We make drive components for industrial robots on our own winding, pressing and machining lines. A robot builder needs an AC servo motor with a pinion, holding brake and resolver for one wrist axis of a six-axis arm, for new arms and as a spare.

1. 10,000 motors a year. It is a mid-priced industrial product: cost matters, after reliability.
2. 7 N m continuous at 3,000 rpm, 22 N m in short peaks, and up to 4,500 rpm, in both directions.
3. Without power, the shaft is held against 12 N m. The brake supply is 24 V DC.
4. The motor mounts on a metal gearbox wall with an 88 H7 bore, 20 mm deep, and four M8 threads on a 135 mm circle, at the corners of a square. Bolts go in from the motor's side. Oil stands on the wall's far side, and the motor closes the bore.
5. The gear it drives suits a straight 14-tooth pinion: module 1.5, 20°, profile shift +0.3, tips 24 mm across. Its face lies 78 to 93 mm ahead of the wall. From 20 mm ahead of the wall there is 30 mm clear across for the shaft.
6. Behind the wall there is room 135 mm square about the axis and 180 mm deep; on one side it reaches 100 mm from the axis. Mass: 10 kg at most.
7. The controller supplies 400 V three-phase, reads a 7 V, 10 kHz resolver and watches a thermistor line. Its harness comes from behind: a 10 mm and a 6 mm cable with plugs fitted, the larger 24 by 12.5 mm. No plug may sit outside the motor.
8. Workshop air up to 40 °C, with dust and splashes. No fan.
9. A service workshop must be able to replace a worn pinion and brake and keep the rest of the motor.
10. We and our suppliers cast, forge, extrude, mould plastics and rubber, press sheet and powder, weld, machine, hob, heat-treat, coat and make circuit boards. We grind round and flat faces, but not gear flanks.

## Design

**A pinion far out in front**

The gear sets the hardest load. At 22 N m on a pitch radius of 10.5 mm, the tooth force is 22 / (0.0105 × cos 20°) = 2,230 N, and it acts 85.5 mm ahead of the wall. At rated torque it is 710 N. I put one bearing in the flange and one in the rear housing, 121 mm apart. The front one then carries 2,230 × (92.5 + 121) / 121 = 3.9 kN at peak. A 6206, with 11.2 kN of static rating, takes that. At rated torque it sees 1.25 kN, and (19.5 / 1.25)³ million turns is about 21,000 hours at 3,000 rpm.

The simplest pinion is cut on the shaft, but then a worn tooth scraps the rotor. I make it a sleeve, pressed on a 22 mm stub. A key is no use here: a 6 × 6 key needs 2.8 mm of depth in the sleeve, and the wall is 2.5 mm. The press fit carries the torque alone. At its loosest, 0.031 mm, the pressure is 50 MPa, and 50 × 1,625 mm² × 0.12 × 11 mm gives 107 N m. A cross pin in a slot only sets the angle. The stub's root sees 2,230 × 68 / 1,045 mm³ = 145 MPa of rotating bending, or 350 MPa with notch and fretting, so it gets a ground 2 mm fillet in 42CrMo4, which endures 480 MPa.

The pinion is 16MnCr5, hobbed and case hardened. Behind the teeth its 24 mm neck runs 27 mm before the step, and the hob needs about 12 mm of that to leave the cut.

**Getting past the mounting bolts**

The M8 heads reach in to a radius of 61 mm. A round body of 60.5 mm radius clears them, but over a 110 mm stator its wall is 5.5 mm, with no room for M5 or M6 threads. A plain square body would cover the bolts. So the section has four flat lands, 120 mm across, with flutes of 60.5 mm radius between them. The lands hold the screws and the flutes pass the bolts. That section is constant, so the frame is a sawn 6063 extrusion, bored in one chucking. A cast frame would need draft along its whole length.

The two ends do need changing shapes, and at 10,000 a year they justify dies. The front shield, rear housing and rear cover are A380 castings, with 0.8 mm of stock on their joint faces. The shield carries the pilot with its O-ring, the 28 × 47 × 7 oil seal and the front bearing. Four M6 screws, sunk in the flange's face, tie it to the frame.

**Copper in the slots**

A stack 60 mm long with a 64 mm bore needs an air-gap shear of about 18 kPa for 7 N m, which is moderate for a motor without a fan. I choose twelve teeth and eight poles, with one coil on each tooth, because the end turns are short. Needle winding in a one-piece sheet would need a lane of about 3 mm per slot. Each coil side is only 5 mm thick on average, so it would lose some 30% of its copper. Instead, a star of teeth takes ready-wound bobbins from outside, and a separate yoke is pressed over it. Then 47 turns of 1 mm wire fill 64% of their room.

I estimate 1.15 N m per amp, so 6.1 A at rated torque, which a bench test must confirm. A phase has about 0.94 Ω hot: 3 × 6.1² × 0.94 = 105 W. The heat leaves through frame and flange. At 4,500 rpm the back-EMF between lines is 1.15 / √3 × 471 = 313 V, below the 400 V supply.

The rotor carries sixteen magnets in two rows. Cogging repeats every 15°, so I turn the rows 7.5° apart. The glue holds each 15 g magnet against about 97 N at top speed, 0.16 MPa, and a glass band goes over them. The gap is 0.6 mm.

The frame is shrunk over the yoke. Between 20 and 127 °C aluminium outgrows steel here by 0.13 mm, so the fit is 0.135 to 0.265 mm. The last 0.005 mm still grips with 0.32 MPa, which at a friction of 0.15 holds about 55 N m. But if the joint reached the thermistors' 150 °C, the loosest fit would open by 0.02 mm, so its real temperature has to be worked out.

**Brake, leads and plugs in the back**

In front of the stator, the brake would push the winding some 30 mm away from the flange that cools it. It goes behind. Six springs press an armature on a friction disc with 735 N; two faces at a mean radius of 34 mm and a friction of 0.25 hold 12.5 N m. As the disc wears, the springs slacken, to 724 N at a gap of 0.25 mm. A lining 9 mm wide, with a mean radius of 33 mm, would then hold only 11.9 N m, so mine is 7 mm wide and holds 12.3 N m.

A 24 V coil draws the armature back through 0.2 mm. The disc is changed at 0.25 mm, because the coil weakens with the square of the gap: at 0.28 mm, hot and a tenth short of voltage, it would pull with about 680 N against the springs' 717 N. Taken at random, the parts could shift the gap by 0.05 mm and leave a new disc nothing to wear. So discs and spacers are sorted by length in steps of 0.01 mm and paired. With the armature's own 0.01 mm, the gap then stays within 0.18 to 0.22 mm, and at least 0.03 mm is left for wear. A spare disc comes with its three spacers. Armature and counterplate are blanked from S235 and ground on both faces. The three spacers are stainless, turned to length. The hub is sintered, since it is a plain square with a keyway.

A separate connection box would add a joint to seal. I let the rear housing bulge on one land, so that one cover closes box and motor. A four-layer board joins the coils. A moulded cap keeps brake dust off it and leads the wires past the brake in a duct. Three 150 °C thermistors sit on the end turns. The harness enters through a 27 × 17 mm window with its plugs on. A split grommet closes round the cables, and they are tied to a sheet bracket that holds both motor plugs beside the resolver.

Bearings, seals, O-rings, magnets, friction disc, brake coil, resolver, plugs and screws are bought. Stampings, mouldings and die-cut gaskets suit the volume.

**Building it on its rotor**

At its tightest, 0.017 mm, the rear bearing needs 0.15 × 54 MPa × 641 mm² = 5.2 kN to press on. Through the front bearing's balls that would be almost half its static rating. So the rotor, with shield and front bearing, stands on the pinion's tip in a nest, and the force runs down shaft and pinion. The framed stator is lowered over it and screwed to the shield. Then follow cap, brake, rear bearing, rear housing, resolver, plugs and cover. The oil seal and the pilot's O-ring go on last, over the pinion.

**Against the brief**

- **Torque:** 7 N m continuous and 22 N m peak are to be tested. I estimate 125 °C in the winding at rated load, and 22.5 A at peak. For 40 °C air without a fan, the heat path is still to be worked out.
- **Speed:** to be tested; at 4,500 rpm the back-EMF leaves 87 V of the supply for the load.
- **Holding:** not yet shown. I calculate 12.5 N m at the nominal 0.2 mm gap and 724 × 2 × 0.25 × 0.034 = 12.3 N m at 0.25 mm, where the disc is changed. The springs must press with at least 12 / (2 × 0.25 × 0.034) = 706 N there, and each set of six is checked for it. The calculated 724 N leaves only 2.5% for slackening in the heat, and a set that just passes leaves none; if a sum shows more, springs and coil must be strengthened. Opening is to be tested: hot, and a tenth short of voltage, I expect 850 N of pull at a 0.25 mm gap, not far above the springs.
- **Wall and gear:** met by the 88 h7 pilot and teeth 78 to 93 mm ahead. The bolt heads clear the frame by 0.5 mm, within which the flutes' limits must be set, and the 27 mm shank passes the 30 mm clearance. Oil tightness is to be tested.
- **Room and mass:** met, with 162.5 mm behind the wall (180 allowed), 120 mm across (135), 91 mm to the top of the box (100), and an estimated 9 kg (10).
- **Supply and harness:** met. The 27 × 17 mm window passes the 24 × 12.5 mm plug, none sits outside, and the resolver is made for 7 V and 10 kHz.
- **Dust and splashes:** O-rings, gaskets and the grommet close the housing's joints; to be tested.
- **Service:** the pinion has an M8 puller thread, and an M6 stud draws on the new one. The tightest fit can ask 0.15 × 79 MPa × 1,625 mm² = 19 kN, about 950 MPa in that stud. The proof stress of class 12.9 is 970 MPa, which tightening uses up, so the pinion must be warmed first, and 100 K halves the force; to be tested. A brake change means pulling the rear bearing by its outer ring, which spoils it, and timing the resolver again. The robot builder must be asked whether a new bearing each time will do.
- **Cost:** not costed; parts, dies and labour must be priced at 10,000 a year.

Two more weak spots stay open. The tightest shrink fit puts 70,000 × 0.265 / 110 = 169 MPa into the frame, right at the alloy's guaranteed yield of about 170 MPa. The yoke's limits must be narrowed, or the alloy changed. And the pinion's flanks stay as hobbed and hardened, so noise and tooth contact need a trial on the gearbox, once the gear's accuracy class is known.

design.py (build123d, millimetres) builds the pieces and their assembly, and ends with product, the parts list, where each made piece names the folder of its shop programs. Its other words: bodies: what moves as one, the first standing still; joins: how the copies of a body hold; joints: a tree, each at 0 in the pose drawn; after: joints that move first; stops: copies that meet at the end of a range; springs: their two ends; cables: drawn only; order: each copy with the way it comes from, and how far; show: about six seconds of the product at work; part_of: the larger machine; in_place: wound, tied or threaded where it sits; yearly: how many are made in a year; spec: the ratings, loads, sizes and flows of such a product; drives: what moves each axis; tolerances: datums, sizes and fits that matter, by piece. Part 1 of 3:

FILE: design.py
"""Robot-axis AC servo motor with pinion, spring-applied brake and resolver.

Every piece is built along its own Z, which is the motor's axis: Z0 is the flange's mounting face,
the pinion points to -Z, and the connection box to +Y.
"""
from functools import cache
from math import acos, cos, degrees, hypot, pi, radians, sin, sqrt, tan

from build123d import *

# ---- Body section: four flat lands, and between them flutes that clear the mounting bolts
SIDE = 120
LAND = 74
FLUTE_R = 60.5
FLUTE_FILLET = 5
LAND_EDGE_R = 2
TIE_AT = (-32, 53.5)  # one screw in each land, the four turned by 90 degrees
QUARTERS = (0, 90, 180, 270)

# ---- Stations along the axis
TIP_Z = -93
PINION_STEP_Z = -51
PINION_BACK_Z = -19
TRACK_Z = -17.5
SEAL_BOSS_Z = -14.5
PILOT_Z = -13
FLANGE_T = 12.5
FRAME_Z = 14.5
HOUSING_Z = 107
BOX_Z = 114
JOINT_Z = 140
DOME_Z = 162.5

# ---- Die castings
STOCK = 0.8  # on faces that are machined
DRAFT = 1
SHORT_DRAFT = 1.5
CORE_DRAFT = 2
POCKET_DRAFT = 3
SHALLOW_DRAFT = 5
CAST_FILLET = 1
LEAD_IN = 0.5
DRILL_POINT = 140
TAP_DRILL = {3: 2.5, 4: 3.3, 5: 4.2, 6: 5, 8: 6.8}
CLEARANCE = {3: 3.4, 4: 4.5, 5: 5.5, 6: 6.6, 8: 9}

# ---- Front shield
FLANGE_CORNER_R = 21
MOUNT_PCD = 135  # four M8 bolts into the gearbox
PILOT_D = 88  # h7, in the gearbox's bore
PILOT_RING = (83, 3)  # O-ring: bore, cord
PILOT_GROOVE = (83.2, -9.5, -5.5)  # root diameter, from, to
RECESS_D, RECESS_DEPTH = 70, 4
SEAL_BOSS_D = 52
SEAL = (28, 47, 7)  # DIN 3760 shaft seal
SEAL_FLOOR_Z = -4.5
SHIELD_WEB_D = 43
FRONT_BEARING = (30, 62, 16)  # 6206
FRONT_BEARING_Z = -1
HUB_Z = FRONT_BEARING_Z + FRONT_BEARING[2]
FRONT_SEAT_FIT = 0.02  # N6, so that the ring still sits close in the warm shield
KEEPER_NIP = 0.2  # the ring stands proud of its seat, and the keeper springs down on it with 1 kN
HUB_FACE_Z = HUB_Z - KEEPER_NIP
SHIELD_HUB_D, SHIELD_FLOOR_Z = 68, 3.5
RIBS, RIB_T, RIB_Z = 8, 3, 11
WEDGE_CORNER, WEDGE_L, WEDGE_ANGLE, WEDGE_R = (35, 57.5), 18.5, 30, 2  # cores in the lands' corners
PILOT_CORE = (69.5, 78.5, -5.5)  # inside, outside, floor
BOLT_SEAT_D, BOLT_CORE_D, BOLT_SEAT_Z = 15.5, 14, 7  # counterbores in the backs of the ears, for ISO 4762 M8 screws on ISO 7092 washers
SPIGOT_L = 5
SPIGOT_D, ROOM_D = 114, 109  # of both end castings
SPIGOT_PLAY = 0.04  # H7 over g6
JOINT_RING, JOINT_GROOVE_W, JOINT_GROOVE_DEPTH = (111, 1.5), 2, 1.15  # O-rings on both spigots
NOTCH_W, NOTCH_DEPTH = 12, 9
KEEPER_D, KEEPER_BORE, KEEPER_T, KEEPER_PCD, KEEPER_BOSS_D = 101, 54, 2.5, 88, 8
KEEPER_THREAD = (4, 9, 11)  # size, tapped depth, drilled depth

# ---- Frame
FRAME_RAW_BORE = 106
FRAME_SHOULDER_D, FRONT_SOCKET_L = 108, SPIGOT_L + LEAD_IN
REAR_SOCKET_L = 7  # takes the winding cap's rim and the housing's spigot
FRONT_THREAD = (6, 15, 18)
REAR_THREAD = (5, 14, 17)

# ---- Rear housing and cover
BOX_TOP, BOX_SHOULDER, BOX_TOP_W, BOX_EDGE_R = 91, 74, 56, 1.2
WALL, JOINT_LAND, ROOM_BAY = 3.5, 4.5, 46
TIE_SEAT_Z, POCKET_R, POCKET_ROOF = 116, 5.5, 64
PARTITION_Z, PARTITION_T = 132, 4
REAR_BEARING = (17, 40, 12)  # 6203
REAR_BEARING_Z = 122
WAVE_SPRING = (31, 39, 1.5)
REAR_FLOOR_Z = REAR_BEARING_Z + REAR_BEARING[2] + WAVE_SPRING[2]
CREEP_RING = (REAR_BEARING[1], JOINT_RING[1])  # an O-ring in the seat keeps the floating outer ring from creeping
BEARING_BOSS_D, HOUSING_WEB_D, RESOLVER_BOSS_D = 46, 30, 42.5
COVER_SCREWS = [(32, 70), (-32, 70), (-53.5, 32), (-32, -53.5), (53.5, -32)]
COVER_THREAD = (5, 11, 14)
COVER_SEAT_Z, COVER_SEAT_D = 148, 10  # spot-faced and left bare: the screws earth the cover
WEDGE_Z, WEDGE_PIN_Z = 122.5, 129
GASKET_T, GASKET_FITTED = 0.6, 0.5
COVER_Z = JOINT_Z + GASKET_FITTED
DOME_R, COVER_EDGE_R, COVER_WALL = 600, 6, 3
LEAD_ANGLE = 270  # all leads come through the partition opposite the box
LEAD_WINDOW = (32, 38, 53.2, 5.6)  # width, inner edge, outer radius, slot for the brake's neck; the power plug passes it
EARTH_AT, EARTH_BOSS_D, EARTH_ANGLE = (24, -42), 9, 150
BRACKET_SCREWS = [(-19, 36), (19, 36)]
SMALL_THREAD = (3, 5.4, 6.4)
EXIT_Y, EXIT_SEAT_Z = 69, 153  # cable exit in the back of the box
EXIT_BOSS_D, EXIT_BOSS_Z, EXIT_PAD_D = 8, 147, 5.2
EXIT_PLATE = (53, 45, 27, 1.5)  # lower width, upper width, height, thickness
EXIT_WINDOW = (27, 17, 1.5)  # width, height, corners; the harness passes it with its plugs on
EXIT_SCREWS = [(-21, EXIT_Y), (21, EXIT_Y)]
EXIT_GASKET_T, EXIT_GASKET_FITTED = 3, 2  # closed-cell foam
EXIT_PLATE_Z = EXIT_SEAT_Z + EXIT_GASKET_FITTED
EXIT_CABLES = [(-5.5, 9.5), (6.5, 5.5)]  # x and bore, for the 10 mm power cable and the 6 mm resolver cable
EXIT_FLANGE, EXIT_BUNG_L, EXIT_SKIN_T = (1.2, 2.4), 7, 1  # the grommet's flange: width, free thickness

# ---- Stator: a star of 12 teeth takes its ready-wound bobbins from outside, and the yoke is pressed over it
STACK_Z, STACK_L, SHEET_T = 29, 60, 0.5  # stacked to length: up to one sheet under, and never over, so that the bobbins go on
SHEETS = round(STACK_L / SHEET_T)
STACK_END_Z = STACK_Z + STACK_L
STATOR_D, STATOR_BORE = 110, 64
SHRINK_FIT = 0.15  # the aluminium frame outgrows the stack when hot, and must still grip it when the thermistors trip
TEETH, TOOTH_W, TOOTH_PLAY, WEB_L, WEB_T = 12, 9, 0.04, 2.4, 0.6  # thin webs join the teeth at the bore
SHOE_R, YOKE_R, LIP_R, STAR_D = 34, 48, 33.4, 98
NOSE_D, NOSE_PLAY, NOSE_ANGLE = 3, 0.4, 240  # a nose clocks the yoke in the frame; its groove lies in the thick corner of a land
SLEEVE_T, SLEEVE_PLAY, BRIDGE_T, CHEEK_T, CHEEK_H, MOULD_DRAFT = 1.1, 0.1, 1.3, 1.05, 8.5, 0.5
CHEEK_CORNERS = (4, 7.5)  # radii of the inner and the outer cheek
PAPER_T, PAPER_LAP, PAPER_PLAY = 0.2, 3, 0.1  # its laps make the creepage to the iron 4 mm
TURNS, WIRE_D, COIL_END_AT, COIL_END_PROUD = 47, 1, (42.5, 4), 0.8
BOARD_Z = STACK_END_Z + CHEEK_H
BOARD_D, BOARD_BORE, BOARD_T, COIL_HOLE_D, PHASE_HOLE_D, SENSOR_HOLE_D = 106, 67, 1.6, 1.3, 1.7, 2
LEAD_R, PHASE_LEAD_D, THIN_LEAD_D = 50.8, 1.8, 1
PHASE_ANGLES = [LEAD_ANGLE + a for a in (-7, 0, 7)]  # U, V, W
SENSOR, SENSOR_R = (3, 5, 1.2), 37.5  # one PTC on the end turns of each phase
CAP_T, CAP_PLAY, CAP_BORE, CAP_LIP_L = 1.3, 0.3, 62, 4
CAP_Z = HOUSING_Z - SPIGOT_L - CAP_PLAY - CAP_T
DUCT_W, DUCT_END_Z = 3.1, 122

# ---- Rotor: 8 poles in two rows, skewed against cogging
POLES, SKEW = 8, 7.5
CORE_D, CORE_FLAT_R, CORE_BORE = 59, 27, 34
CORE_HOLE_D, CORE_HOLE_PCD = 5, 44
MAGNET_W, MAGNET_T, MAGNET_CROWN_R, MAGNET_L = 20, 4.2, 18.5, STACK_L / 2
BAND_T = 0.2  # leaves an air gap of 0.6
BALANCE_D, BALANCE_T = 58, 4
BALANCE_BORE = CORE_BORE - 0.04  # tighter than the sheets, since brass outgrows the shaft when hot
CORE_KEY = (10, 8, 56, 5)  # DIN 6885 A: width, height, length, depth in the shaft
HUB_KEY = (6, 6, 12, 3.5)  # DIN 6885 A
KEY_ROOM = 0.3
PRESS, BEARING_FIT, SLIDE, HUB_PLAY = 0.03, 0.005, 0.02, 0.05
# at peak torque the stub's root bears 145 MPa of rotating bending, 350 with notch and fretting; its steel endures 480 unhardened
STUB_D, STUB_Z, STUB_FILLET, STUB_PRESS = 22, -46.5, 2, 0.04  # the fit alone keeps the pinion on, and stays shut under the peak tooth force
STUB_LEAD_IN = (1.2, 2.5)  # deep, long
STUB_THREAD, STUB_CENTRE_D = (6, 17, 20), 10  # a stud draws a spare pinion on, with no load on the bearing; two short pins beside it clock the pinion
PIN_SLOT = (4.2, 6.5, 0.6, 2)  # width, depth, and its flare by width and length
COLLAR_D, NECK_D, HUB_BORE, REAR_SHOULDER_D, TAIL_SHOULDER_D = 38, 27, 22, 21, 14
FRONT_CLIP = (28.6, 1.5, 1.6, 36.5)  # DIN 471 30: groove diameter, ring, groove width, outside
HUB_CLIP = (21, 1.2, 1.3, 27.5)  # DIN 471 22
TAIL_THREAD, TAIL_CENTRE_D = (4, 10, 12.5), 5
ROTOR_ANGLE = -28

# ---- Pinion
MODULE, PINION_TEETH, PRESSURE_ANGLE, SHIFT, BACKLASH = 1.5, 14, 20, 0.3, 0.08  # shifted against undercut
PINION_D = 24  # the tips are topped to the shank
SLEEVE_D = 27
TOOTH_L, HOB_R = 15, 24.5
SOCKET_FILLET = 1
PULLER_THREAD = (8, 16)
CROSS_PIN, CROSS_PIN_Z = (4, 26), -42.5

# ---- Brake: six springs close it with 735 N, and with 724 N on a worn disc, which still holds 12 N m at a friction of 0.25.
# The 24 V coil opens it when hot and a tenth short of its voltage; the disc is changed at a gap of 0.25
BRAKE_D, BRAKE_PCD, BRAKE_PLATE_BORE, BRAKE_BODY_BORE = 95, 83, 44, 30
DISC_Z, DISC_D, DISC_T, LINING_BORE, DISC_RELIEF = 106, 75, 4, 61, 0.3
COUNTERPLATE_T, ARMATURE_T, BRAKE_GAP = 3.8, 4.8, 0.2
ARMATURE_Z = DISC_Z + DISC_T
POLE_Z = ARMATURE_Z + ARMATURE_T + BRAKE_GAP
BRAKE_COIL = (58, 73, 12)  # groove: inside, outside, depth
SPRING_WIRE, SPRING_D, SPRING_COILS, SPRING_FREE = 1.4, 7, 6, 17.5
SPRING_POCKET = (7.4, 14)
SPRING_FITTED = SPRING_POCKET[1] + BRAKE_GAP
SPRING_ANGLES, SPACER_ANGLES = range(0, 360, 60), (90, 210, 330)
SPACER_D, SPACER_BORE, SPACER_L, SPACER_PLAY = 7, 4.2, POLE_Z - DISC_Z, 0.15
COUNTERSINK_D = 9
BRAKE_LEAD_AT, BRAKE_LEAD_D, BRAKE_LEAD_Z = (32.5, LEAD_ANGLE), 5, 137
HUB_AF, HUB_CORNER_R, BRAKE_HUB_Z, BRAKE_HUB_L, DISC_PLAY = 32, 3, 99, 14, 0.1
HUB_LEAD_IN = (2, 30, 0.2)  # length, angle, land for the punch

# ---- Resolver (size 15, frameless) and plugs
RESOLVER = (9.52, 36.83, 16)
RESOLVER_Z, RESOLVER_ROTOR_D, RESOLVER_GAP, RESOLVER_PLAY = 138.5, 21, 0.3, 0.04
RESOLVER_GROOVE = (34.3, 2, 2.4)  # diameter, rim, width
CLEAT_D, CLEAT_T, CLEAT_HEEL, CLEAT_PCD, CLEAT_ANGLES = 12, 2.5, 3, 47, (0, 120, 240)
TAIL_Z = RESOLVER_Z + RESOLVER[2] - 0.5
PLUG_Y, PLUG_L, PLUG_PLAY = -22, 18, 0.2  # both plugs lie beside the resolver and open toward the box, with 28 mm free for their mates
POWER_PLUG = (24, 12.5, -35.5, 5.7, 4)  # width, height, x, pitch, columns
SIGNAL_PLUG = (10.5, 7.5, 38.5, 3, 3)
BRACKET_Z, BRACKET_T, BRACKET_BEND_R = PARTITION_Z + PARTITION_T, 2, 2
BRACKET_LEGS = [(-51.2, -19.8), (30, 47)]
BRACKET_BEND_Y, BRACKET_H, BRACKET_D, BRACKET_BAND_Y, BRACKET_HEAD_D = -10, 18, 105, 28, 8.5
BRACKET_TONGUE = (32, 65)  # width, end; it reaches over the box's pocket
TIE_SLOT = (3.5, 2.5, 11, 61)  # length, width, pitch, y; two ties relieve the arm's harness and earth its screens
LUG_T, LUG_L = 0.8, 12

# ---- Limits of the fits, under and over the size as drawn
YOKE_LIMITS, STATOR_SEAT_LIMITS = (0, 0.105), (-0.01, 0.015)  # a new die cuts the yoke at its lower limit, and wears toward the upper
CORE_BORE_LIMITS = (-0.05, 0.02)
FRONT_JOURNAL_LIMITS, REAR_JOURNAL_LIMITS = (-0.003, 0.006), (-0.004, 0.004)  # 30 k5 and 17 k5
FRONT_SEAT_LIMITS = (-0.013, 0.006)  # 62 N6
SPACER_LIMIT, ARMATURE_LIMIT, DISC_LIMIT = 0.02, 0.01, 0.02  # plus or minus, on the three lengths that set the brake's gap; discs and spacers are paired in steps of 0.01


def polar(r, angle):
    return r * cos(radians(angle)), r * sin(radians(angle))


def turned_by(point, angle):
    x, y = point
    c, s = polar(1, angle)
    return x * c - y * s, x * s + y * c


def on_circle(pcd, angles):
    return [polar(pcd / 2, a) for a in angles]


TIES = [turned_by(TIE_AT, a) for a in QUARTERS]
DIAGONALS = [a + 45 for a in QUARTERS]
MOUNTS = on_circle(MOUNT_PCD, DIAGONALS)
KEEPER_SCREWS = on_circle(KEEPER_PCD, DIAGONALS)
TOOTH_ANGLES = [k * 360 / TEETH for k in range(TEETH)]
HALF_PITCH = 180 / TEETH
SENSOR_ANGLES = [LEAD_ANGLE + k * 2 * HALF_PITCH for k in (-1, 0, 1)]
SENSOR_LEAD_ANGLES = [LEAD_ANGLE + k * HALF_PITCH for k in (-1, 1)]


# ======== Sketches that several pieces share
def half_section(points):
    """A closed profile of (diameter, z) points, to be revolved about Z; a third number rounds that corner."""
    with BuildSketch(Plane.XZ) as section:
        Polygon(*[(d / 2, z) for d, z, *_ in points], align=None)
        for d, z, r in (p for p in points if len(p) == 3):
            fillet(section.vertices().sort_by_distance((d / 2, z, 0))[0], r)
    return section.sketch.faces()[0]


def ring_section(bore, outside, z0, z1):
    return half_section([(bore, z0), (outside, z0), (outside, z1), (bore, z1)])


def discs(points, d, z=0):
    with BuildSketch(Plane.XY.offset(z)) as sketch:
        with Locations(*points):
            Circle(d / 2)
    return sketch.sketch


def drafted(sketch, z0, z1, angle, end_r=0):
    """The sketch, laid at z0 and extruded to z1, up or down; its sides lean in by the draft angle, and its end may be rounded."""
    way = (0, 0, 1 if z1 > z0 else -1)
    with BuildPart() as prisms:
        for face in sketch.moved(Location((0, 0, z0))).faces():
            with BuildPart() as one:
                prism = extrude(face, abs(z1 - z0), dir=way)
                draft([f for f in prism.faces() if abs(f.normal_at().Z) < 0.5], Plane((0, 0, z0), z_dir=way), angle)
                if end_r:
                    fillet(one.faces().sort_by(Axis((0, 0, 0), way))[-1].edges(), end_r)
    return prisms.part


def drill_tip(d):
    return d / 2 / tan(radians(DRILL_POINT / 2))


def tapped_hole(thread, z, way):
    """The metal that a blind tapped hole takes from the face at z, going along way (1 or -1)."""
    size, tapped, drilled = thread
    core = TAP_DRILL[size]
    steps = [(0, 0), (size, 0), (size, tapped), (core, tapped), (core, drilled), (0, drilled + drill_tip(core))]
    with BuildPart() as hole:
        revolve(half_section([(d, z + way * depth) for d, depth in steps]), Axis.Z)
    return hole.part


def centre_hole(d, z, way):
    """The 60 degree mouth of a hole in a shaft's end."""
    with BuildPart() as cone:
        revolve(half_section([(0, z), (d, z), (0, z + way * d * cos(radians(30)))]), Axis.Z)
    return cone.part


def joint_groove(z):
    """Root diameter and ends of the O-ring groove in the middle of a spigot that starts at z."""
    middle = z + SPIGOT_L / 2
    return SPIGOT_D - 2 * JOINT_GROOVE_DEPTH, middle - JOINT_GROOVE_W / 2, middle + JOINT_GROOVE_W / 2


FRONT_GROOVE = joint_groove(FRAME_Z)
REAR_GROOVE = joint_groove(HOUSING_Z - SPIGOT_L)


def body_outline(box=False, edge_r=LAND_EDGE_R):
    """The section of frame, housing and cover; with box, the connection box stands on the top land."""
    with BuildSketch() as outline:
        Circle(FLUTE_R)
        Rectangle(SIDE, SIDE, mode=Mode.INTERSECT)
        Rectangle(SIDE, LAND)
        Rectangle(LAND, SIDE)
        if box:
            Polygon((LAND / 2, 0), (LAND / 2, BOX_SHOULDER), (BOX_TOP_W / 2, BOX_TOP),
                    (-BOX_TOP_W / 2, BOX_TOP), (-LAND / 2, BOX_SHOULDER), (-LAND / 2, 0), align=None)
        fillet([v for v in outline.vertices() if abs(hypot(v.X, v.Y) - FLUTE_R) < 0.01], FLUTE_FILLET)
        if edge_r:
            fillet([v for v in outline.vertices() if hypot(v.X, v.Y) > FLUTE_R + FLUTE_FILLET], edge_r)
    return outline.sketch


def corner_pocket(screw, roof=None, grow=0):
    """Room for a screw's head in the corner of a land, open to the flute and, without a roof, to the land."""
    (x, y), r = screw, POCKET_R + grow
    wide, high = 4 * r, roof - y + r if roof else 4 * r
    with BuildSketch() as pocket:
        with Locations((x + (wide / 2 - r) * x / abs(x), y + (high / 2 - r) * y / abs(y))):
            RectangleRounded(wide, high, r)
    return pocket.sketch


def box_room():
    """The inside of the box, between its screw bosses."""
    inside, neck, foot = LAND / 2 - WALL, -TIE_AT[0] - POCKET_R - WALL, ROOM_D / 3
    boss, roof = COVER_SCREWS[0][0] - POCKET_R + LEAD_IN, BOX_TOP - WALL
    return [(inside, foot), (inside, POCKET_ROOF - 2), (boss, POCKET_ROOF + 1), (boss, roof), (-boss, roof),
            (-boss, POCKET_ROOF + 2), (-neck, POCKET_ROOF - 2), (-neck, foot)]


def room_outline(cup=True):
    """The room under the cover: it follows the lands between their screws, and runs up into the box."""
    with BuildSketch() as room:
        Polygon(*box_room(), align=None)
        if cup:
            Circle(ROOM_D / 2)
            Rectangle(SIDE - 2 * JOINT_LAND, ROOM_BAY)
            Rectangle(ROOM_BAY, SIDE - 2 * JOINT_LAND)
        else:
            Circle(ROOM_D / 2 + WALL, mode=Mode.SUBTRACT)
        fillet(room.vertices(), 2)
    return room.sketch


def exit_outline(grow=0):
    low, high, height, _ = EXIT_PLATE
    with BuildSketch() as outline:
        Polygon((low / 2 + grow, -height / 2 - grow), (high / 2 + grow, height / 2 + grow),
                (-high / 2 - grow, height / 2 + grow), (-low / 2 - grow, -height / 2 - grow), align=None)
        fillet(outline.vertices(), 3 + grow)
    return outline.sketch


def exit_window(grow=0):
    width, height, r = EXIT_WINDOW
    with BuildSketch() as window:
        RectangleRounded(width + 2 * grow, height + 2 * grow, r + grow)
    return window.sketch


def exit_pads(grow=0):
    """A ledge under each screw of the exit plate, which runs out to the wall of its seat."""
    with BuildSketch() as pads:
        with Locations(*[(x + EXIT_PAD_D / 2 * x / abs(x), 0) for x, _ in EXIT_SCREWS]):
            SlotCenterToCenter(EXIT_PAD_D, EXIT_PAD_D + 2 * grow)
    return pads.sketch


# ======== Front shield
PILOT_PROFILE = [(PILOT_D - 1.2, PILOT_Z), (PILOT_D, PILOT_Z + 1), (PILOT_D, 0)]
SEAL_SEAT = [(SEAL[1] + 1, SEAL_BOSS_Z), (SEAL[1], SEAL_BOSS_Z + 1), (SEAL[1], SEAL_FLOOR_Z), (SHIELD_WEB_D, SEAL_FLOOR_Z)]
FRONT_SEAT_D = FRONT_BEARING[1] - FRONT_SEAT_FIT
FRONT_SEAT = [(FRONT_SEAT_D + 2 * LEAD_IN, HUB_FACE_Z), (FRONT_SEAT_D, HUB_FACE_Z - LEAD_IN), (FRONT_SEAT_D, FRONT_BEARING_Z),
              (SHIELD_WEB_D, FRONT_BEARING_Z), (SHIELD_WEB_D, SEAL_FLOOR_Z)]
FRONT_SPIGOT = [(SPIGOT_D - 2 * LEAD_IN, FRAME_Z + SPIGOT_L), (SPIGOT_D - SPIGOT_PLAY, FRAME_Z + SPIGOT_L - LEAD_IN),
                (SPIGOT_D - SPIGOT_PLAY, FRAME_Z)]
CENTRE = [(0, 0)]


WEDGE_TIP = (WEDGE_CORNER[0] - WEDGE_L + WEDGE_R / tan(radians(WEDGE_ANGLE / 2)), WEDGE_CORNER[1] - WEDGE_R)


def corner_cores(angles):
    """A wedge in that corner of each land which has no tie screw."""
    x, y = WEDGE_CORNER
    with BuildSketch() as wedges:
        with Locations(*[Rot(0, 0, angle) for angle in angles]):
            Polygon((x, y), (x - WEDGE_L, y), (x, y - WEDGE_L * tan(radians(WEDGE_ANGLE))), align=None)
        fillet(wedges.vertices(), WEDGE_R)
    return wedges.sketch


def shield_front_cores():
    """The four counterbores that break through the flange's edge, and the cored mounting holes."""
    with BuildSketch() as notches:
        for place, angle in zip(TIES, QUARTERS):
            with Locations(Location(place, angle) * Location((0, NOTCH_W))):
                RectangleRounded(NOTCH_W, 3 * NOTCH_W, NOTCH_W / 2 - LEAD_IN)
    with BuildPart() as cores:
        add(drafted(notches.sketch, -STOCK, NOTCH_DEPTH, POCKET_DRAFT, CAST_FILLET / 2))
        add(drafted(discs(MOUNTS, CLEARANCE[8] - LEAD_IN), -STOCK, BOLT_SEAT_Z + LEAD_IN, POCKET_DRAFT))
    return cores.part


def shield_ribs():
    with BuildSketch() as ribs:
        with PolarLocations((SHIELD_HUB_D + ROOM_D) / 4, RIBS):
            Rectangle((ROOM_D - SHIELD_HUB_D) / 2 + RIB_T, RIB_T + 1)
    return ribs.sketch


def pilot_cores():
    """Slots between the ribs, which core the root of the pilot."""
    inside, outside, floor_z = PILOT_CORE
    with BuildSketch() as slots:
        Circle(outside / 2)
        Circle(inside / 2, mode=Mode.SUBTRACT)
        add(shield_ribs(), mode=Mode.SUBTRACT)
        fillet(slots.vertices(), 1.5)
    return drafted(slots.sketch, SHIELD_FLOOR_Z, floor_z, POCKET_DRAFT, CAST_FILLET / 2)


@cache
def front_shield_casting():
    rim_z, recess_z = FRAME_Z + SPIGOT_L + STOCK, PILOT_Z + RECESS_DEPTH
    with BuildSketch() as flange:
        RectangleRounded(SIDE, SIDE, FLANGE_CORNER_R)
    with BuildPart() as casting:
        add(drafted(flange.sketch, -STOCK, FLANGE_T, SHORT_DRAFT))
        add(drafted(body_outline(), -STOCK, FRAME_Z + STOCK, SHORT_DRAFT))
        add(drafted(discs(CENTRE, SPIGOT_D + 2 * STOCK), FRAME_Z, rim_z, POCKET_DRAFT))
        add(drafted(discs(CENTRE, PILOT_D + 2 * STOCK), 0, PILOT_Z, SHORT_DRAFT))
        # ring recess in the pilot, and the boss for the shaft seal
        add(drafted(discs(CENTRE, RECESS_D), PILOT_Z, recess_z, 2 * SHALLOW_DRAFT, CAST_FILLET), mode=Mode.SUBTRACT)
        add(drafted(discs(CENTRE, SEAL_BOSS_D + 1), recess_z, SEAL_BOSS_Z - STOCK, SHALLOW_DRAFT))
        # cored from behind, round the bearing's hub, its bosses and its ribs
        add(drafted(discs(CENTRE, ROOM_D), rim_z, SHIELD_FLOOR_Z, CORE_DRAFT, CAST_FILLET), mode=Mode.SUBTRACT)
        add(drafted(discs(CENTRE, SHIELD_HUB_D + 1), SHIELD_FLOOR_Z, HUB_FACE_Z + STOCK, POCKET_DRAFT))
        add(drafted(discs(KEEPER_SCREWS, KEEPER_BOSS_D + 1), SHIELD_FLOOR_Z, HUB_FACE_Z + STOCK, CORE_DRAFT))
        add(drafted(shield_ribs(), SHIELD_FLOOR_Z, RIB_Z, SHALLOW_DRAFT))
        # cored bores
        add(drafted(discs(CENTRE, FRONT_BEARING[1] - STOCK), HUB_FACE_Z + STOCK, FRONT_BEARING_Z + STOCK, CORE_DRAFT + 0.5), mode=Mode.SUBTRACT)
        add(drafted(discs(CENTRE, SEAL[1] - STOCK), SEAL_BOSS_Z - STOCK, SEAL_FLOOR_Z - STOCK, POCKET_DRAFT), mode=Mode.SUBTRACT)
        add(drafted(discs(CENTRE, SHIELD_WEB_D - STOCK), SEAL_FLOOR_Z - STOCK, FRONT_BEARING_Z + STOCK, SHALLOW_DRAFT), mode=Mode.SUBTRACT)
        add(shield_front_cores(), mode=Mode.SUBTRACT)
        # the lands' corners and the pilot's root are cored too
        add(drafted(corner_cores(QUARTERS), FRAME_Z + STOCK, SHIELD_FLOOR_Z - 1, CORE_DRAFT, CAST_FILLET), mode=Mode.SUBTRACT)
        add(pilot_cores(), mode=Mode.SUBTRACT)
        add(drafted(discs(MOUNTS, BOLT_CORE_D), FLANGE_T, BOLT_SEAT_Z + LEAD_IN, CORE_DRAFT, CAST_FILLET / 2), mode=Mode.SUBTRACT)
    return casting.part


@cache
def make_front_shield():
    beyond, rim_z = 2 * SIDE, FRAME_Z + SPIGOT_L
    with BuildPart() as shield:
        add(front_shield_casting())
        # mounting face, pilot and seal seat
        revolve(half_section([*PILOT_PROFILE, (beyond, 0), (beyond, PILOT_Z)]), Axis.Z, mode=Mode.SUBTRACT)
        revolve(ring_section(PILOT_GROOVE[0], beyond, *PILOT_GROOVE[1:]), Axis.Z, mode=Mode.SUBTRACT)
        revolve(ring_section(0, RECESS_D, SEAL_BOSS_Z - 2 * STOCK, SEAL_BOSS_Z), Axis.Z, mode=Mode.SUBTRACT)
        revolve(half_section([(0, SEAL_BOSS_Z), *SEAL_SEAT, (0, SEAL_FLOOR_Z)]), Axis.Z, mode=Mode.SUBTRACT)
        # spigot for the frame, and bearing seat
        revolve(half_section([(0, rim_z), *FRONT_SPIGOT, (beyond, FRAME_Z), (beyond, SIDE), (0, SIDE)]), Axis.Z, mode=Mode.SUBTRACT)
        revolve(ring_section(FRONT_GROOVE[0], beyond, *FRONT_GROOVE[1:]), Axis.Z, mode=Mode.SUBTRACT)
        revolve(half_section([(0, rim_z), (KEEPER_D, rim_z), (KEEPER_D, HUB_FACE_Z), *FRONT_SEAT, (0, SEAL_FLOOR_Z)]), Axis.Z, mode=Mode.SUBTRACT)
        extrude(discs(MOUNTS, CLEARANCE[8], 0), BOLT_SEAT_Z, mode=Mode.SUBTRACT)
        extrude(discs(MOUNTS, BOLT_SEAT_D, BOLT_SEAT_Z), FRAME_Z, mode=Mode.SUBTRACT)
        extrude(discs(TIES, CLEARANCE[6], 0), FRAME_Z, mode=Mode.SUBTRACT)
        with Locations(*KEEPER_SCREWS):
            add(tapped_hole(KEEPER_THREAD, HUB_FACE_Z, -1), mode=Mode.SUBTRACT)
    return shield.part


# ======== Frame
FRAME_BORES = [(SPIGOT_D + 2 * LEAD_IN, HOUSING_Z), (SPIGOT_D, HOUSING_Z - 1), (SPIGOT_D, HOUSING_Z - REAR_SOCKET_L),
               (STATOR_D + 2 * LEAD_IN, HOUSING_Z - REAR_SOCKET_L), (STATOR_D, HOUSING_Z - REAR_SOCKET_L - 1.5),
               (STATOR_D, STACK_Z), (FRAME_SHOULDER_D, STACK_Z)]
FRAME_MOUTH = [(FRAME_SHOULDER_D, FRAME_Z + FRONT_SOCKET_L), (SPIGOT_D, FRAME_Z + FRONT_SOCKET_L), (SPIGOT_D, FRAME_Z + 1),
               (SPIGOT_D + 2 * LEAD_IN, FRAME_Z)]
NOSE_AT = polar(STATOR_D / 2, NOSE_ANGLE)


def frame_hollow():
    """The extrusion's hollow, with the groove for the stator's nose."""
    with BuildSketch() as hollow:
        Circle(FRAME_RAW_BORE / 2)
        with Locations(polar(STATOR_D / 4, NOSE_ANGLE)):
            SlotCenterToCenter(STATOR_D / 2, NOSE_D + NOSE_PLAY, rotation=NOSE_ANGLE)
    return hollow.sketch


@cache
def make_frame():
    with BuildPart() as frame:
        with BuildSketch(Plane.XY.offset(FRAME_Z)):
            add(body_outline())
            add(frame_hollow(), mode=Mode.SUBTRACT)
        extrude(amount=HOUSING_Z - FRAME_Z)
        revolve(half_section([(0, HOUSING_Z), *FRAME_BORES, *FRAME_MOUTH, (0, FRAME_Z)]), Axis.Z, mode=Mode.SUBTRACT)
        with Locations(*TIES):
            add(tapped_hole(FRONT_THREAD, FRAME_Z, 1), mode=Mode.SUBTRACT)
            add(tapped_hole(REAR_THREAD, HOUSING_Z, -1), mode=Mode.SUBTRACT)
    return frame.part


# ======== Rear housing
HOUSING_PARTING = JOINT_Z + STOCK
REAR_SPIGOT = [(SPIGOT_D - 2 * LEAD_IN, HOUSING_Z - SPIGOT_L), (SPIGOT_D - SPIGOT_PLAY, HOUSING_Z - SPIGOT_L + LEAD_IN),
               (SPIGOT_D - SPIGOT_PLAY, HOUSING_Z)]
REAR_SEAT = [(REAR_BEARING[1] + 2 * LEAD_IN, REAR_BEARING_Z), (REAR_BEARING[1], REAR_BEARING_Z + LEAD_IN), (REAR_BEARING[1], REAR_FLOOR_Z),
             (HOUSING_WEB_D, REAR_FLOOR_Z), (HOUSING_WEB_D, RESOLVER_Z)]
BRAKE_PILOT = [(BEARING_BOSS_D - 2 * LEAD_IN, REAR_BEARING_Z), (BEARING_BOSS_D - 0.1, REAR_BEARING_Z + LEAD_IN), (BEARING_BOSS_D - 0.1, PARTITION_Z)]
BRAKE_PAD_D = BRAKE_D + 2
RESOLVER_FIT = RESOLVER[1] + RESOLVER_PLAY
RESOLVER_SEAT = [(RESOLVER_FIT + 0.6, JOINT_Z), (RESOLVER_FIT, JOINT_Z - 0.3), (RESOLVER_FIT, RESOLVER_Z), (HOUSING_WEB_D, RESOLVER_Z)]
CREEP_RING_Z = REAR_BEARING_Z + REAR_BEARING[2] / 2
CREEP_GROOVE = (REAR_BEARING[1] + 2 * JOINT_GROOVE_DEPTH, CREEP_RING_Z - JOINT_GROOVE_W / 2, CREEP_RING_Z + JOINT_GROOVE_W / 2)
BRAKE_SCREWS = on_circle(BRAKE_PCD, DIAGONALS)
CLEATS = on_circle(CLEAT_PCD, CLEAT_ANGLES)


def lead_window(grow=0):
    """The window for the leads and their plug; a slot runs on from it, in which the brake's neck clocks the brake."""
    width, inner, outer, slot = LEAD_WINDOW
    with BuildSketch() as window:
        Circle(outer + grow)
        with Locations((0, grow - inner)):
            Rectangle(width + 2 * grow, outer, align=(Align.CENTER, Align.MAX), mode=Mode.INTERSECT)
        fillet(window.vertices(), 2 + grow)
        SlotCenterPoint((0, -inner), (0, -BRAKE_LEAD_AT[0]), slot + 2 * grow)
        fillet(window.vertices().filter_by(lambda v: abs(v.Y + inner - grow) < 0.01 and abs(v.X) < slot + grow), 1)
    return window.sketch


@cache
def housing_rear_cores():
    """All that the die's rear half forms: the room, the box's pocket, the screw pockets and the lead window."""
    back_z = PARTITION_Z + PARTITION_T
    with BuildPart() as cores:
        add(drafted(room_outline(), HOUSING_PARTING, back_z, DRAFT, CAST_FILLET))
        add(drafted(room_outline(cup=False), HOUSING_PARTING, BOX_Z + WALL, DRAFT, CAST_FILLET))
        add(drafted(lead_window(), back_z, PARTITION_Z + LEAD_IN, SHALLOW_DRAFT))
        for angle in QUARTERS:
            pocket = corner_pocket(TIE_AT, POCKET_ROOF if angle == 0 else None).rotate(Axis.Z, angle)
            add(drafted(pocket, HOUSING_PARTING, TIE_SEAT_Z, SHORT_DRAFT, CAST_FILLET / 2))
        add(drafted(discs(TIES, CLEARANCE[5] - LEAD_IN), TIE_SEAT_Z, HOUSING_Z - STOCK, CORE_DRAFT))
        for screws, end_z in ((COVER_SCREWS[:2], WEDGE_Z), (COVER_SCREWS[2:], WEDGE_PIN_Z)):
            add(drafted(discs(screws, TAP_DRILL[5] - 0.2), HOUSING_PARTING, end_z, SHORT_DRAFT))
    return cores.part


def housing_front_cores():
    """Wedges in the lands' corners, three of them with a pin that runs on beside a cover screw, and a short pin beside each tie screw."""
    face_z, (x, y) = HOUSING_Z - STOCK, WEDGE_TIP
    with BuildPart() as cores:
        add(drafted(corner_cores(QUARTERS[:1]), face_z, BOX_Z, SHORT_DRAFT, CAST_FILLET))
        add(drafted(corner_cores(QUARTERS[1:]), face_z, WEDGE_Z, SHORT_DRAFT))
        add(drafted(discs([turned_by((x, y), a) for a in QUARTERS[1:]], 2 * WEDGE_R - 1), WEDGE_Z, WEDGE_PIN_Z, SHORT_DRAFT))
        add(drafted(discs([turned_by((-x, y), a) for a in QUARTERS], 2 * WEDGE_R), face_z, BOX_Z, POCKET_DRAFT, CAST_FILLET))
    return cores.part


@cache
def rear_housing_casting():
    mouth_z, back_z, floor_z = HOUSING_Z - SPIGOT_L - STOCK, PARTITION_Z + PARTITION_T, PARTITION_Z + LEAD_IN
    with BuildSketch() as pad:
        Circle(BRAKE_D / 2)
        add(lead_window(1), mode=Mode.SUBTRACT)
    with BuildPart() as casting:
        add(drafted(body_outline(), HOUSING_PARTING, HOUSING_Z - STOCK, DRAFT))
        add(drafted(body_outline(box=True), HOUSING_PARTING, BOX_Z, DRAFT, BOX_EDGE_R))
        fillet(casting.edges().sort_by_distance((0, SIDE / 2, BOX_Z))[0], BOX_EDGE_R)  # the box's foot blends into the top land
        add(drafted(discs(CENTRE, SPIGOT_D + 2 * STOCK), HOUSING_Z, mouth_z, POCKET_DRAFT))
        # the brake's cup, with its pad and the bearing's boss
        add(drafted(discs(CENTRE, ROOM_D), mouth_z, floor_z, DRAFT, CAST_FILLET / 2), mode=Mode.SUBTRACT)
        add(drafted(pad.sketch, floor_z, PARTITION_Z - STOCK, 2 * SHALLOW_DRAFT))
        add(drafted(discs(CENTRE, BEARING_BOSS_D + 2 * STOCK), PARTITION_Z, REAR_BEARING_Z - STOCK, POCKET_DRAFT))
        add(housing_rear_cores(), mode=Mode.SUBTRACT)
        # the lands' corners are cored from the front
        add(housing_front_cores(), mode=Mode.SUBTRACT)
        # bosses for the resolver, its cleats and the earth screw
        add(drafted(discs(CENTRE, RESOLVER_BOSS_D), back_z, HOUSING_PARTING, SHALLOW_DRAFT))
        add(drafted(discs([EARTH_AT], EARTH_BOSS_D + 1), back_z, HOUSING_PARTING, SHALLOW_DRAFT))
        add(drafted(discs(CLEATS, CLEAT_D), back_z, HOUSING_PARTING, SHALLOW_DRAFT))
        # cored bores
        add(drafted(discs(CENTRE, REAR_BEARING[1] - STOCK), REAR_BEARING_Z - STOCK, REAR_FLOOR_Z - STOCK, POCKET_DRAFT), mode=Mode.SUBTRACT)
        add(drafted(discs(CENTRE, HOUSING_WEB_D - STOCK), HOUSING_PARTING, REAR_FLOOR_Z - STOCK, SHALLOW_DRAFT), mode=Mode.SUBTRACT)
    return casting.part


@cache
def make_rear_housing():
    beyond, mouth_z = 2 * SIDE, HOUSING_Z - SPIGOT_L
    with BuildPart() as housing:
        add(rear_housing_casting())
        revolve(half_section([(0, mouth_z), *REAR_SPIGOT, (beyond, HOUSING_Z), (beyond, 0), (0, 0)]), Axis.Z, mode=Mode.SUBTRACT)
        revolve(ring_section(REAR_GROOVE[0], beyond, *REAR_GROOVE[1:]), Axis.Z, mode=Mode.SUBTRACT)
        revolve(half_section([(0, mouth_z), (BRAKE_PAD_D, mouth_z), (BRAKE_PAD_D, PARTITION_Z), *BRAKE_PILOT[::-1], *REAR_SEAT, (0, RESOLVER_Z)]), Axis.Z, mode=Mode.SUBTRACT)
        revolve(half_section([(0, DOME_Z), (beyond, DOME_Z), (beyond, JOINT_Z), *RESOLVER_SEAT, (0, RESOLVER_Z)]), Axis.Z, mode=Mode.SUBTRACT)
        revolve(ring_section(0, *CREEP_GROOVE), Axis.Z, mode=Mode.SUBTRACT)
        extrude(discs(TIES, CLEARANCE[5], HOUSING_Z), TIE_SEAT_Z - HOUSING_Z, mode=Mode.SUBTRACT)
        extrude(discs(BRAKE_SCREWS, CLEARANCE[4], PARTITION_Z), PARTITION_T, mode=Mode.SUBTRACT)
        extrude(discs(BRACKET_SCREWS, 3, PARTITION_Z), PARTITION_T, mode=Mode.SUBTRACT)
        extrude(discs([EARTH_AT], 4, PARTITION_Z), JOINT_Z - PARTITION_Z, mode=Mode.SUBTRACT)
        with Locations(*COVER_SCREWS):
            add(tapped_hole(COVER_THREAD, JOINT_Z, -1), mode=Mode.SUBTRACT)
        with Locations(*CLEATS):
            add(tapped_hole(SMALL_THREAD, JOINT_Z, -1), mode=Mode.SUBTRACT)
    return housing.part


# ======== Rear cover
COVER_PARTING = COVER_Z - STOCK


def dome_section(top_z):
    """The half section of all that lies under the cover's crown."""
    reach = SIDE
    with BuildSketch(Plane.XZ) as section:
        with BuildLine():
            crown = RadiusArc((0, top_z), (reach, top_z - DOME_R + sqrt(DOME_R ** 2 - reach ** 2)), DOME_R)
            Polyline(crown @ 1, (reach, HOUSING_Z), (0, HOUSING_Z), crown @ 0)
        make_face()
    return section.sketch.faces()[0]


@cache
def cover_inner_core():
    """The hollow of the cover, less the thick floor and the screw bosses of the cable exit."""
    with BuildSketch() as floor:
        with Locations((0, EXIT_Y + WALL)):
            Rectangle(LAND, EXIT_PLATE[2] + 4 * WALL)
    with BuildSketch() as ledges:  # walls behind the box's screw notches
        with Locations(*COVER_SCREWS[:2]):
            RectangleRounded(2 * (POCKET_R + COVER_WALL), 2 * (POCKET_R + COVER_WALL), POCKET_R + COVER_WALL - LEAD_IN)
    with BuildSketch() as blind:  # cores the corner that closes the top screw pocket
        with Locations((TIE_AT[0] + 1.5, TIE_AT[1] + 2)):
            RectangleRounded(7.5, 13, 3.5)
    with BuildPart() as core:
        add(drafted(room_outline(), COVER_PARTING, DOME_Z, CORE_DRAFT))
        revolve(dome_section(DOME_Z - COVER_WALL), Axis.Z, mode=Mode.INTERSECT)
        fillet(core.faces().sort_by(Axis.Z)[-1].outer_wire().edges(), CAST_FILLET)
        add(drafted(floor.sketch, DOME_Z, EXIT_SEAT_Z - COVER_WALL, SHALLOW_DRAFT), mode=Mode.SUBTRACT)
        add(drafted(discs(EXIT_SCREWS, EXIT_BOSS_D), EXIT_SEAT_Z - COVER_WALL, EXIT_BOSS_Z, SHALLOW_DRAFT), mode=Mode.SUBTRACT)
        add(drafted(ledges.sketch, DOME_Z, COVER_SEAT_Z - COVER_WALL, CORE_DRAFT), mode=Mode.SUBTRACT)
        add(drafted(blind.sketch, COVER_PARTING, EXIT_SEAT_Z, POCKET_DRAFT, CAST_FILLET))
    return core.part


@cache
def rear_cover_casting():
    exit_place = Location((0, EXIT_Y))
    with BuildPart() as casting:
        add(drafted(body_outline(box=True, edge_r=0), COVER_PARTING, DOME_Z, SHORT_DRAFT))
        revolve(dome_section(DOME_Z), Axis.Z, mode=Mode.INTERSECT)
        fillet(casting.faces().sort_by(Axis.Z)[-1].outer_wire().edges(), COVER_EDGE_R)
        # the rounded edges of lands and box run on from the housing
        add(drafted(body_outline(box=True), COVER_PARTING, DOME_Z, SHORT_DRAFT), mode=Mode.INTERSECT)
        # it steps back at three of the housing's screw pockets, and closes the end of the fourth
        for angle in QUARTERS[1:]:
            add(drafted(corner_pocket(TIE_AT, grow=LEAD_IN).rotate(Axis.Z, angle), DOME_Z, COVER_PARTING, SHORT_DRAFT), mode=Mode.SUBTRACT)
        for screw in COVER_SCREWS:
            roof = screw[1] + POCKET_R + LEAD_IN if screw[1] > SIDE / 2 else None
            add(drafted(corner_pocket(screw, roof), DOME_Z, COVER_SEAT_Z + LEAD_IN, POCKET_DRAFT, CAST_FILLET / 2), mode=Mode.SUBTRACT)
        add(cover_inner_core(), mode=Mode.SUBTRACT)
        # sunk seat and window of the cable exit; its plate is screwed down on two pads
        add(drafted(exit_outline(1.2).moved(exit_place), DOME_Z, EXIT_SEAT_Z, SHALLOW_DRAFT, CAST_FILLET / 2), mode=Mode.SUBTRACT)
        add(drafted((exit_pads() & exit_outline(1.2)).moved(exit_place), EXIT_SEAT_Z, EXIT_PLATE_Z, POCKET_DRAFT))
        add(drafted(exit_window(0.3).moved(exit_place), EXIT_SEAT_Z, EXIT_SEAT_Z - COVER_WALL, SHALLOW_DRAFT), mode=Mode.SUBTRACT)
    return casting.part


@cache
def make_rear_cover():
    with BuildPart() as cover:
        add(rear_cover_casting())
        split(bisect_by=Plane.XY.offset(COVER_Z), keep=Keep.TOP)
        extrude(discs(COVER_SCREWS, CLEARANCE[5], COVER_Z), COVER_SEAT_Z - COVER_Z, mode=Mode.SUBTRACT)
        extrude(discs(COVER_SCREWS, COVER_SEAT_D, COVER_SEAT_Z), DOME_Z - COVER_SEAT_Z, mode=Mode.SUBTRACT)
        with Locations(*EXIT_SCREWS):
            add(tapped_hole(SMALL_THREAD, EXIT_PLATE_Z, -1), mode=Mode.SUBTRACT)
    return cover.part


# ======== Stator
def slot_outline():
    """The corners of the slot between the tooth on +X and the next one; it is shut at the bore and open to the outside."""
    mouth = [turned_by((r, -WEB_L / 2), HALF_PITCH) for r in (STATOR_BORE / 2 + WEB_T, LIP_R)]
    half = [*mouth, (SHOE_R, TOOTH_W / 2), (STAR_D / 2 + 1, TOOTH_W / 2)]
    return [*half, *[turned_by((x, -y), 2 * HALF_PITCH) for x, y in reversed(half)]]


def make_stator_lamination():
    with BuildPart() as sheet:  # the star of teeth
        with BuildSketch():
            Circle((STAR_D + PRESS) / 2)
            Circle(STATOR_BORE / 2, mode=Mode.SUBTRACT)
            with PolarLocations(0, TEETH):
                Polygon(*slot_outline(), align=None, mode=Mode.SUBTRACT)
        extrude(amount=SHEET_T)
    return sheet.part


def make_yoke_lamination():
    with BuildSketch() as hollow:
        with PolarLocations(STAR_D / 2, TEETH):
            Rectangle(TOOTH_W, TOOTH_W + TOOTH_PLAY)
        Circle(STAR_D / 2, mode=Mode.INTERSECT)
        RegularPolygon(YOKE_R, TEETH, major_radius=False, rotation=HALF_PITCH)
    with BuildPart() as sheet:  # a notch keys the end of each tooth
        with BuildSketch():
            Circle((STATOR_D + SHRINK_FIT) / 2)
            add(hollow.sketch, mode=Mode.SUBTRACT)
            with Locations(NOSE_AT):
                Circle(NOSE_D / 2)
        extrude(amount=SHEET_T)
    return sheet.part


def coil_half_width(x, under=PAPER_T):
    """How far the winding may reach from the tooth's middle, at x along the tooth, under its paper."""
    return x * tan(radians(HALF_PITCH)) - (PAPER_PLAY + under) / cos(radians(HALF_PITCH))


BOBBIN_TO = YOKE_R - PAPER_PLAY - PAPER_T
COIL_FROM, COIL_TO, COIL_INSIDE = SHOE_R + CHEEK_T, BOBBIN_TO - CHEEK_T, (TOOTH_W + SLEEVE_PLAY) / 2 + SLEEVE_T
COIL_HALF_L = STACK_L / 2 + BRIDGE_T
MOULD_SLOPE = tan(radians(MOULD_DRAFT))


def end_turn_height(x):
    """The top of the end turns over the middle of the stack."""
    return COIL_HALF_L + coil_half_width(x) - COIL_INSIDE


def sleeve_outline():
    """The section that the wire is wound on; its ends are roofed a little, for draft."""
    eaves = COIL_HALF_L - 2 * MOULD_SLOPE * COIL_INSIDE
    with BuildSketch(Plane.YZ) as sleeve:
        Polygon((0, -COIL_HALF_L), (COIL_INSIDE, -eaves), (COIL_INSIDE, eaves), (0, COIL_HALF_L), (-COIL_INSIDE, eaves), (-COIL_INSIDE, -eaves), align=None)
        fillet(sleeve.vertices().filter_by(lambda v: abs(v.X) > 1), SLEEVE_T)
    return sleeve.sketch

def bobbin_core(start=SHOE_R):
    """The tooth's room in the bobbin; it widens toward the shoe, as draft and lead-in."""
    with BuildPart() as core:
        for x in (start, BOBBIN_TO):
            play = SLEEVE_PLAY + 2 * MOULD_SLOPE * (BOBBIN_TO - x)
            with BuildSketch(Plane.YZ.offset(x)):
                Rectangle(TOOTH_W + play, STACK_L + SLEEVE_PLAY + play)
        loft(ruled=True)
    return core.part


def cheek(x0, corner_r):
    """One cheek of the bobbin; it thins from the tooth's middle to its edges, which follow the slot."""
    lean = MOULD_SLOPE * coil_half_width(x0 + CHEEK_T)
    edge = [(x, coil_half_width(x)) for x in (x0 + CHEEK_T - lean, x0 + lean)]
    with BuildPart() as plate:
        with BuildSketch():
            Polygon((x0 + CHEEK_T, 0), *edge, (x0, 0), *[(x, -y) for x, y in reversed(edge)], align=None)
        extrude(amount=STACK_L, both=True)
        with BuildSketch(Plane.YZ):
            RectangleRounded(2 * coil_half_width(x0 + CHEEK_T), STACK_L + 2 * CHEEK_H, corner_r)
        extrude(amount=YOKE_R, mode=Mode.INTERSECT)
    return plate.part


@cache
def make_tooth_insulator():
    """A bobbin in one piece, which encloses the whole tooth; its cheeks carry the board."""
    with BuildPart() as bobbin:
        extrude(sleeve_outline().moved(Location((SHOE_R + CHEEK_T / 2, 0, 0))), COIL_TO - SHOE_R, dir=(1, 0, 0))
        for x, corner_r in zip((SHOE_R, COIL_TO), CHEEK_CORNERS):
            add(cheek(x, corner_r))
        add(bobbin_core(), mode=Mode.SUBTRACT)
    return bobbin.part


@cache
def make_coil():
    """47 turns of 1 mm enamelled wire, wound in layers on the loose bobbin, with both ends standing up to the board."""
    with BuildPart() as coil:
        for x in (COIL_FROM, COIL_TO):
            with BuildSketch(Plane.YZ.offset(x)):
                RectangleRounded(2 * coil_half_width(x), 2 * end_turn_height(x), end_turn_height(x) - STACK_L / 2)
        loft(ruled=True)
        extrude(sleeve_outline(), YOKE_R, dir=(1, 0, 0), mode=Mode.SUBTRACT)
        x, y = COIL_END_AT
        extrude(discs([(x, y), (x, -y)], WIRE_D, COIL_HALF_L + 1), CHEEK_H - BRIDGE_T - 1 + BOARD_T + COIL_END_PROUD)
    return coil.part


def make_slot_paper():
    """It covers one side of a coil, parts it from the next phase, and is folded behind both cheeks."""
    inner, outer = SHOE_R - PAPER_T, BOBBIN_TO + PAPER_T
    low, high = (coil_half_width(x) - PAPER_LAP for x in (SHOE_R, BOBBIN_TO))
    with BuildPart() as paper:
        with BuildSketch():
            Polygon((inner, low), (SHOE_R, low), *[(x, coil_half_width(x)) for x in (SHOE_R, BOBBIN_TO)], (BOBBIN_TO, high), (outer, high),
                    *[(x, coil_half_width(x, 0)) for x in (outer, inner)], align=None)
        extrude(amount=STACK_L / 2 + PAPER_LAP, both=True)
    return paper.part


COIL_PADS = [[turned_by((COIL_END_AT[0], side * COIL_END_AT[1]), a) for side in (-1, 1)] for a in TOOTH_ANGLES]
PHASE_PADS, SENSOR_HOLES = on_circle(2 * LEAD_R, PHASE_ANGLES), on_circle(2 * LEAD_R, SENSOR_LEAD_ANGLES)


def make_connection_board():
    with BuildPart() as board:
        with BuildSketch():
            Circle(BOARD_D / 2)
            Circle(BOARD_BORE / 2, mode=Mode.SUBTRACT)
            add(discs([p for pair in COIL_PADS for p in pair], COIL_HOLE_D), mode=Mode.SUBTRACT)
            add(discs(PHASE_PADS, PHASE_HOLE_D), mode=Mode.SUBTRACT)
            add(discs(SENSOR_HOLES, SENSOR_HOLE_D), mode=Mode.SUBTRACT)
        extrude(amount=BOARD_T)
    return board.part


def make_thermistor():
    """One of the three flat sensors of a PTC set."""
    with BuildPart() as sensor:
        Box(*SENSOR, align=(Align.CENTER, Align.CENTER, Align.MIN))
    return sensor.part


def duct_outline(grow=0):
    with BuildSketch() as duct:
        SlotArc(CenterArc((0, 0), LEAD_R, LEAD_ANGLE - HALF_PITCH, 2 * HALF_PITCH, mode=Mode.PRIVATE), DUCT_W + 2 * grow)
    return duct.sketch


def duct_core():
    return drafted(duct_outline(), CAP_Z, DUCT_END_Z, MOULD_DRAFT)


@cache
def make_winding_cap():
    """It shuts the board off from the brake and its dust, and leads the wires past the brake in a duct.
    Its skirt stands on the yoke, and its rim lies under the housing's spigot."""
    top_z, skirt_d, rim_d = CAP_Z + CAP_T, STATOR_D - CAP_PLAY, SPIGOT_D - 2 * CAP_PLAY
    lean = 2 * tan(radians(DRAFT)) * (CAP_Z - STACK_END_Z)
    with BuildPart() as cap:
        revolve(half_section([(CAP_BORE, top_z), (rim_d, top_z), (rim_d, CAP_Z), (skirt_d, CAP_Z), (skirt_d - lean, STACK_END_Z),
                              (skirt_d - 2 * CAP_T, STACK_END_Z), (skirt_d - 2 * CAP_T - lean, CAP_Z, 0.3), (CAP_BORE + 2 * CAP_T + lean, CAP_Z, 0.5),
                              (CAP_BORE + 2 * CAP_T, CAP_Z - CAP_LIP_L), (CAP_BORE + lean, CAP_Z - CAP_LIP_L)]), Axis.Z)
        add(drafted(duct_outline(CAP_T - 0.1), top_z, DUCT_END_Z, MOULD_DRAFT))
        add(duct_core(), mode=Mode.SUBTRACT)
        # a rib in the frame's groove clocks it
        add(drafted(discs([NOSE_AT], NOSE_D - CAP_PLAY), CAP_Z, CAP_Z - CAP_LIP_L, DRAFT))
    return cap.part


# ======== Rotor
def keyway_top(bore, key):
    """How far from the axis the hub's keyway ends."""
    return bore / 2 - key[3] + key[1] + KEY_ROOM


CORE_HOLES = on_circle(CORE_HOLE_PCD, [a + SKEW / 2 for a in DIAGONALS])
POLE_ANGLES = [k * 360 / POLES + SKEW / 2 for k in range(POLES)]
MAGNET_SEAT_W = MAGNET_W + 0.2


def make_rotor_lamination():
    """The keyway stands half the skew off a pole, so that the second row is the same sheet turned over."""
    with BuildPart() as sheet:
        with BuildSketch():
            Circle(CORE_D / 2)
            with PolarLocations(CORE_FLAT_R, POLES, POLE_ANGLES[0]):
                Rectangle(MAGNET_T, MAGNET_SEAT_W, align=(Align.MIN, Align.CENTER), mode=Mode.SUBTRACT)
            Circle(CORE_BORE / 2, mode=Mode.SUBTRACT)
            Rectangle(keyway_top(CORE_BORE, CORE_KEY), CORE_KEY[0] + 2 * SLIDE, align=(Align.MIN, Align.CENTER), mode=Mode.SUBTRACT)
            add(discs(CORE_HOLES, CORE_HOLE_D), mode=Mode.SUBTRACT)
        extrude(amount=SHEET_T)
    return sheet.part


def make_magnet():
    with BuildPart() as magnet:  # flat back and crowned face
        with BuildSketch():
            Rectangle(2 * MAGNET_T, MAGNET_W, align=(Align.MIN, Align.CENTER))
            with Locations((MAGNET_T - MAGNET_CROWN_R, 0)):
                Circle(MAGNET_CROWN_R, mode=Mode.INTERSECT)
        extrude(amount=MAGNET_L)
    return magnet.part


def plain_ring(bore, outside, height):
    with BuildPart() as ring:
        revolve(ring_section(bore, outside, 0, height), Axis.Z)
    return ring.part


def make_magnet_band():
    bore = 2 * (CORE_FLAT_R + MAGNET_T)
    return plain_ring(bore, bore + 2 * BAND_T, STACK_L)


def make_balance_ring():
    with BuildPart() as ring:
        revolve(ring_section(BALANCE_BORE, BALANCE_D, 0, BALANCE_T), Axis.Z)
        chamfer(ring.edges().filter_by(GeomType.CIRCLE), LEAD_IN)
    return ring.part


def step_up(d, z, way):
    """The chamfered start of a seat of diameter d at z, which runs on along way."""
    return [(d - 2 * LEAD_IN, z), (d, z + way * LEAD_IN)]


COLLAR_Z, NECK_Z = STACK_Z - BALANCE_T, STACK_END_Z + BALANCE_T + 1
STUB_FIT, CORE_FIT = STUB_D + STUB_PRESS, CORE_BORE + PRESS
FRONT_JOURNAL, REAR_JOURNAL = FRONT_BEARING[0] + BEARING_FIT, REAR_BEARING[0] + BEARING_FIT
HUB_FIT, TAIL_D = HUB_BORE - HUB_PLAY, RESOLVER[0] - SLIDE
JOURNAL_Z = SEAL_FLOOR_Z - LEAD_IN
HUB_END_Z = BRAKE_HUB_Z + BRAKE_HUB_L
SHAFT_FRONT = [(STUB_FIT - 2 * STUB_LEAD_IN[0], STUB_Z), (STUB_FIT, STUB_Z + STUB_LEAD_IN[1]), (STUB_FIT, TRACK_Z, STUB_FILLET),
               *step_up(SEAL[0], TRACK_Z, 1), (SEAL[0], JOURNAL_Z),
               (FRONT_JOURNAL, JOURNAL_Z + 1), (FRONT_JOURNAL, HUB_Z), *step_up(COLLAR_D, HUB_Z, 1)]
SHAFT_REAR = [*step_up(TAIL_D, TAIL_Z, -1), (TAIL_D, RESOLVER_Z), (TAIL_SHOULDER_D, RESOLVER_Z), (TAIL_SHOULDER_D, REAR_FLOOR_Z),
              *step_up(REAR_JOURNAL, REAR_FLOOR_Z, -1), (REAR_JOURNAL, REAR_BEARING_Z), (REAR_SHOULDER_D, REAR_BEARING_Z),
              (REAR_SHOULDER_D, HUB_END_Z + 4), (HUB_FIT, HUB_END_Z + 4 - LEAD_IN), (HUB_FIT, BRAKE_HUB_Z), (NECK_D, BRAKE_HUB_Z), (NECK_D, NECK_Z),
              *step_up(CORE_FIT, NECK_Z, -1), (CORE_FIT, COLLAR_Z), *step_up(COLLAR_D, COLLAR_Z, -1)]
CLIP_GROOVES = [(FRONT_CLIP[0], FRONT_BEARING_Z - FRONT_CLIP[2], FRONT_BEARING_Z), (HUB_CLIP[0], HUB_END_Z, HUB_END_Z + HUB_CLIP[2])]
KEYWAYS = [(CORE_KEY, CORE_BORE, STACK_Z + STACK_L / 2), (HUB_KEY, HUB_BORE, BRAKE_HUB_Z + BRAKE_HUB_L / 2)]
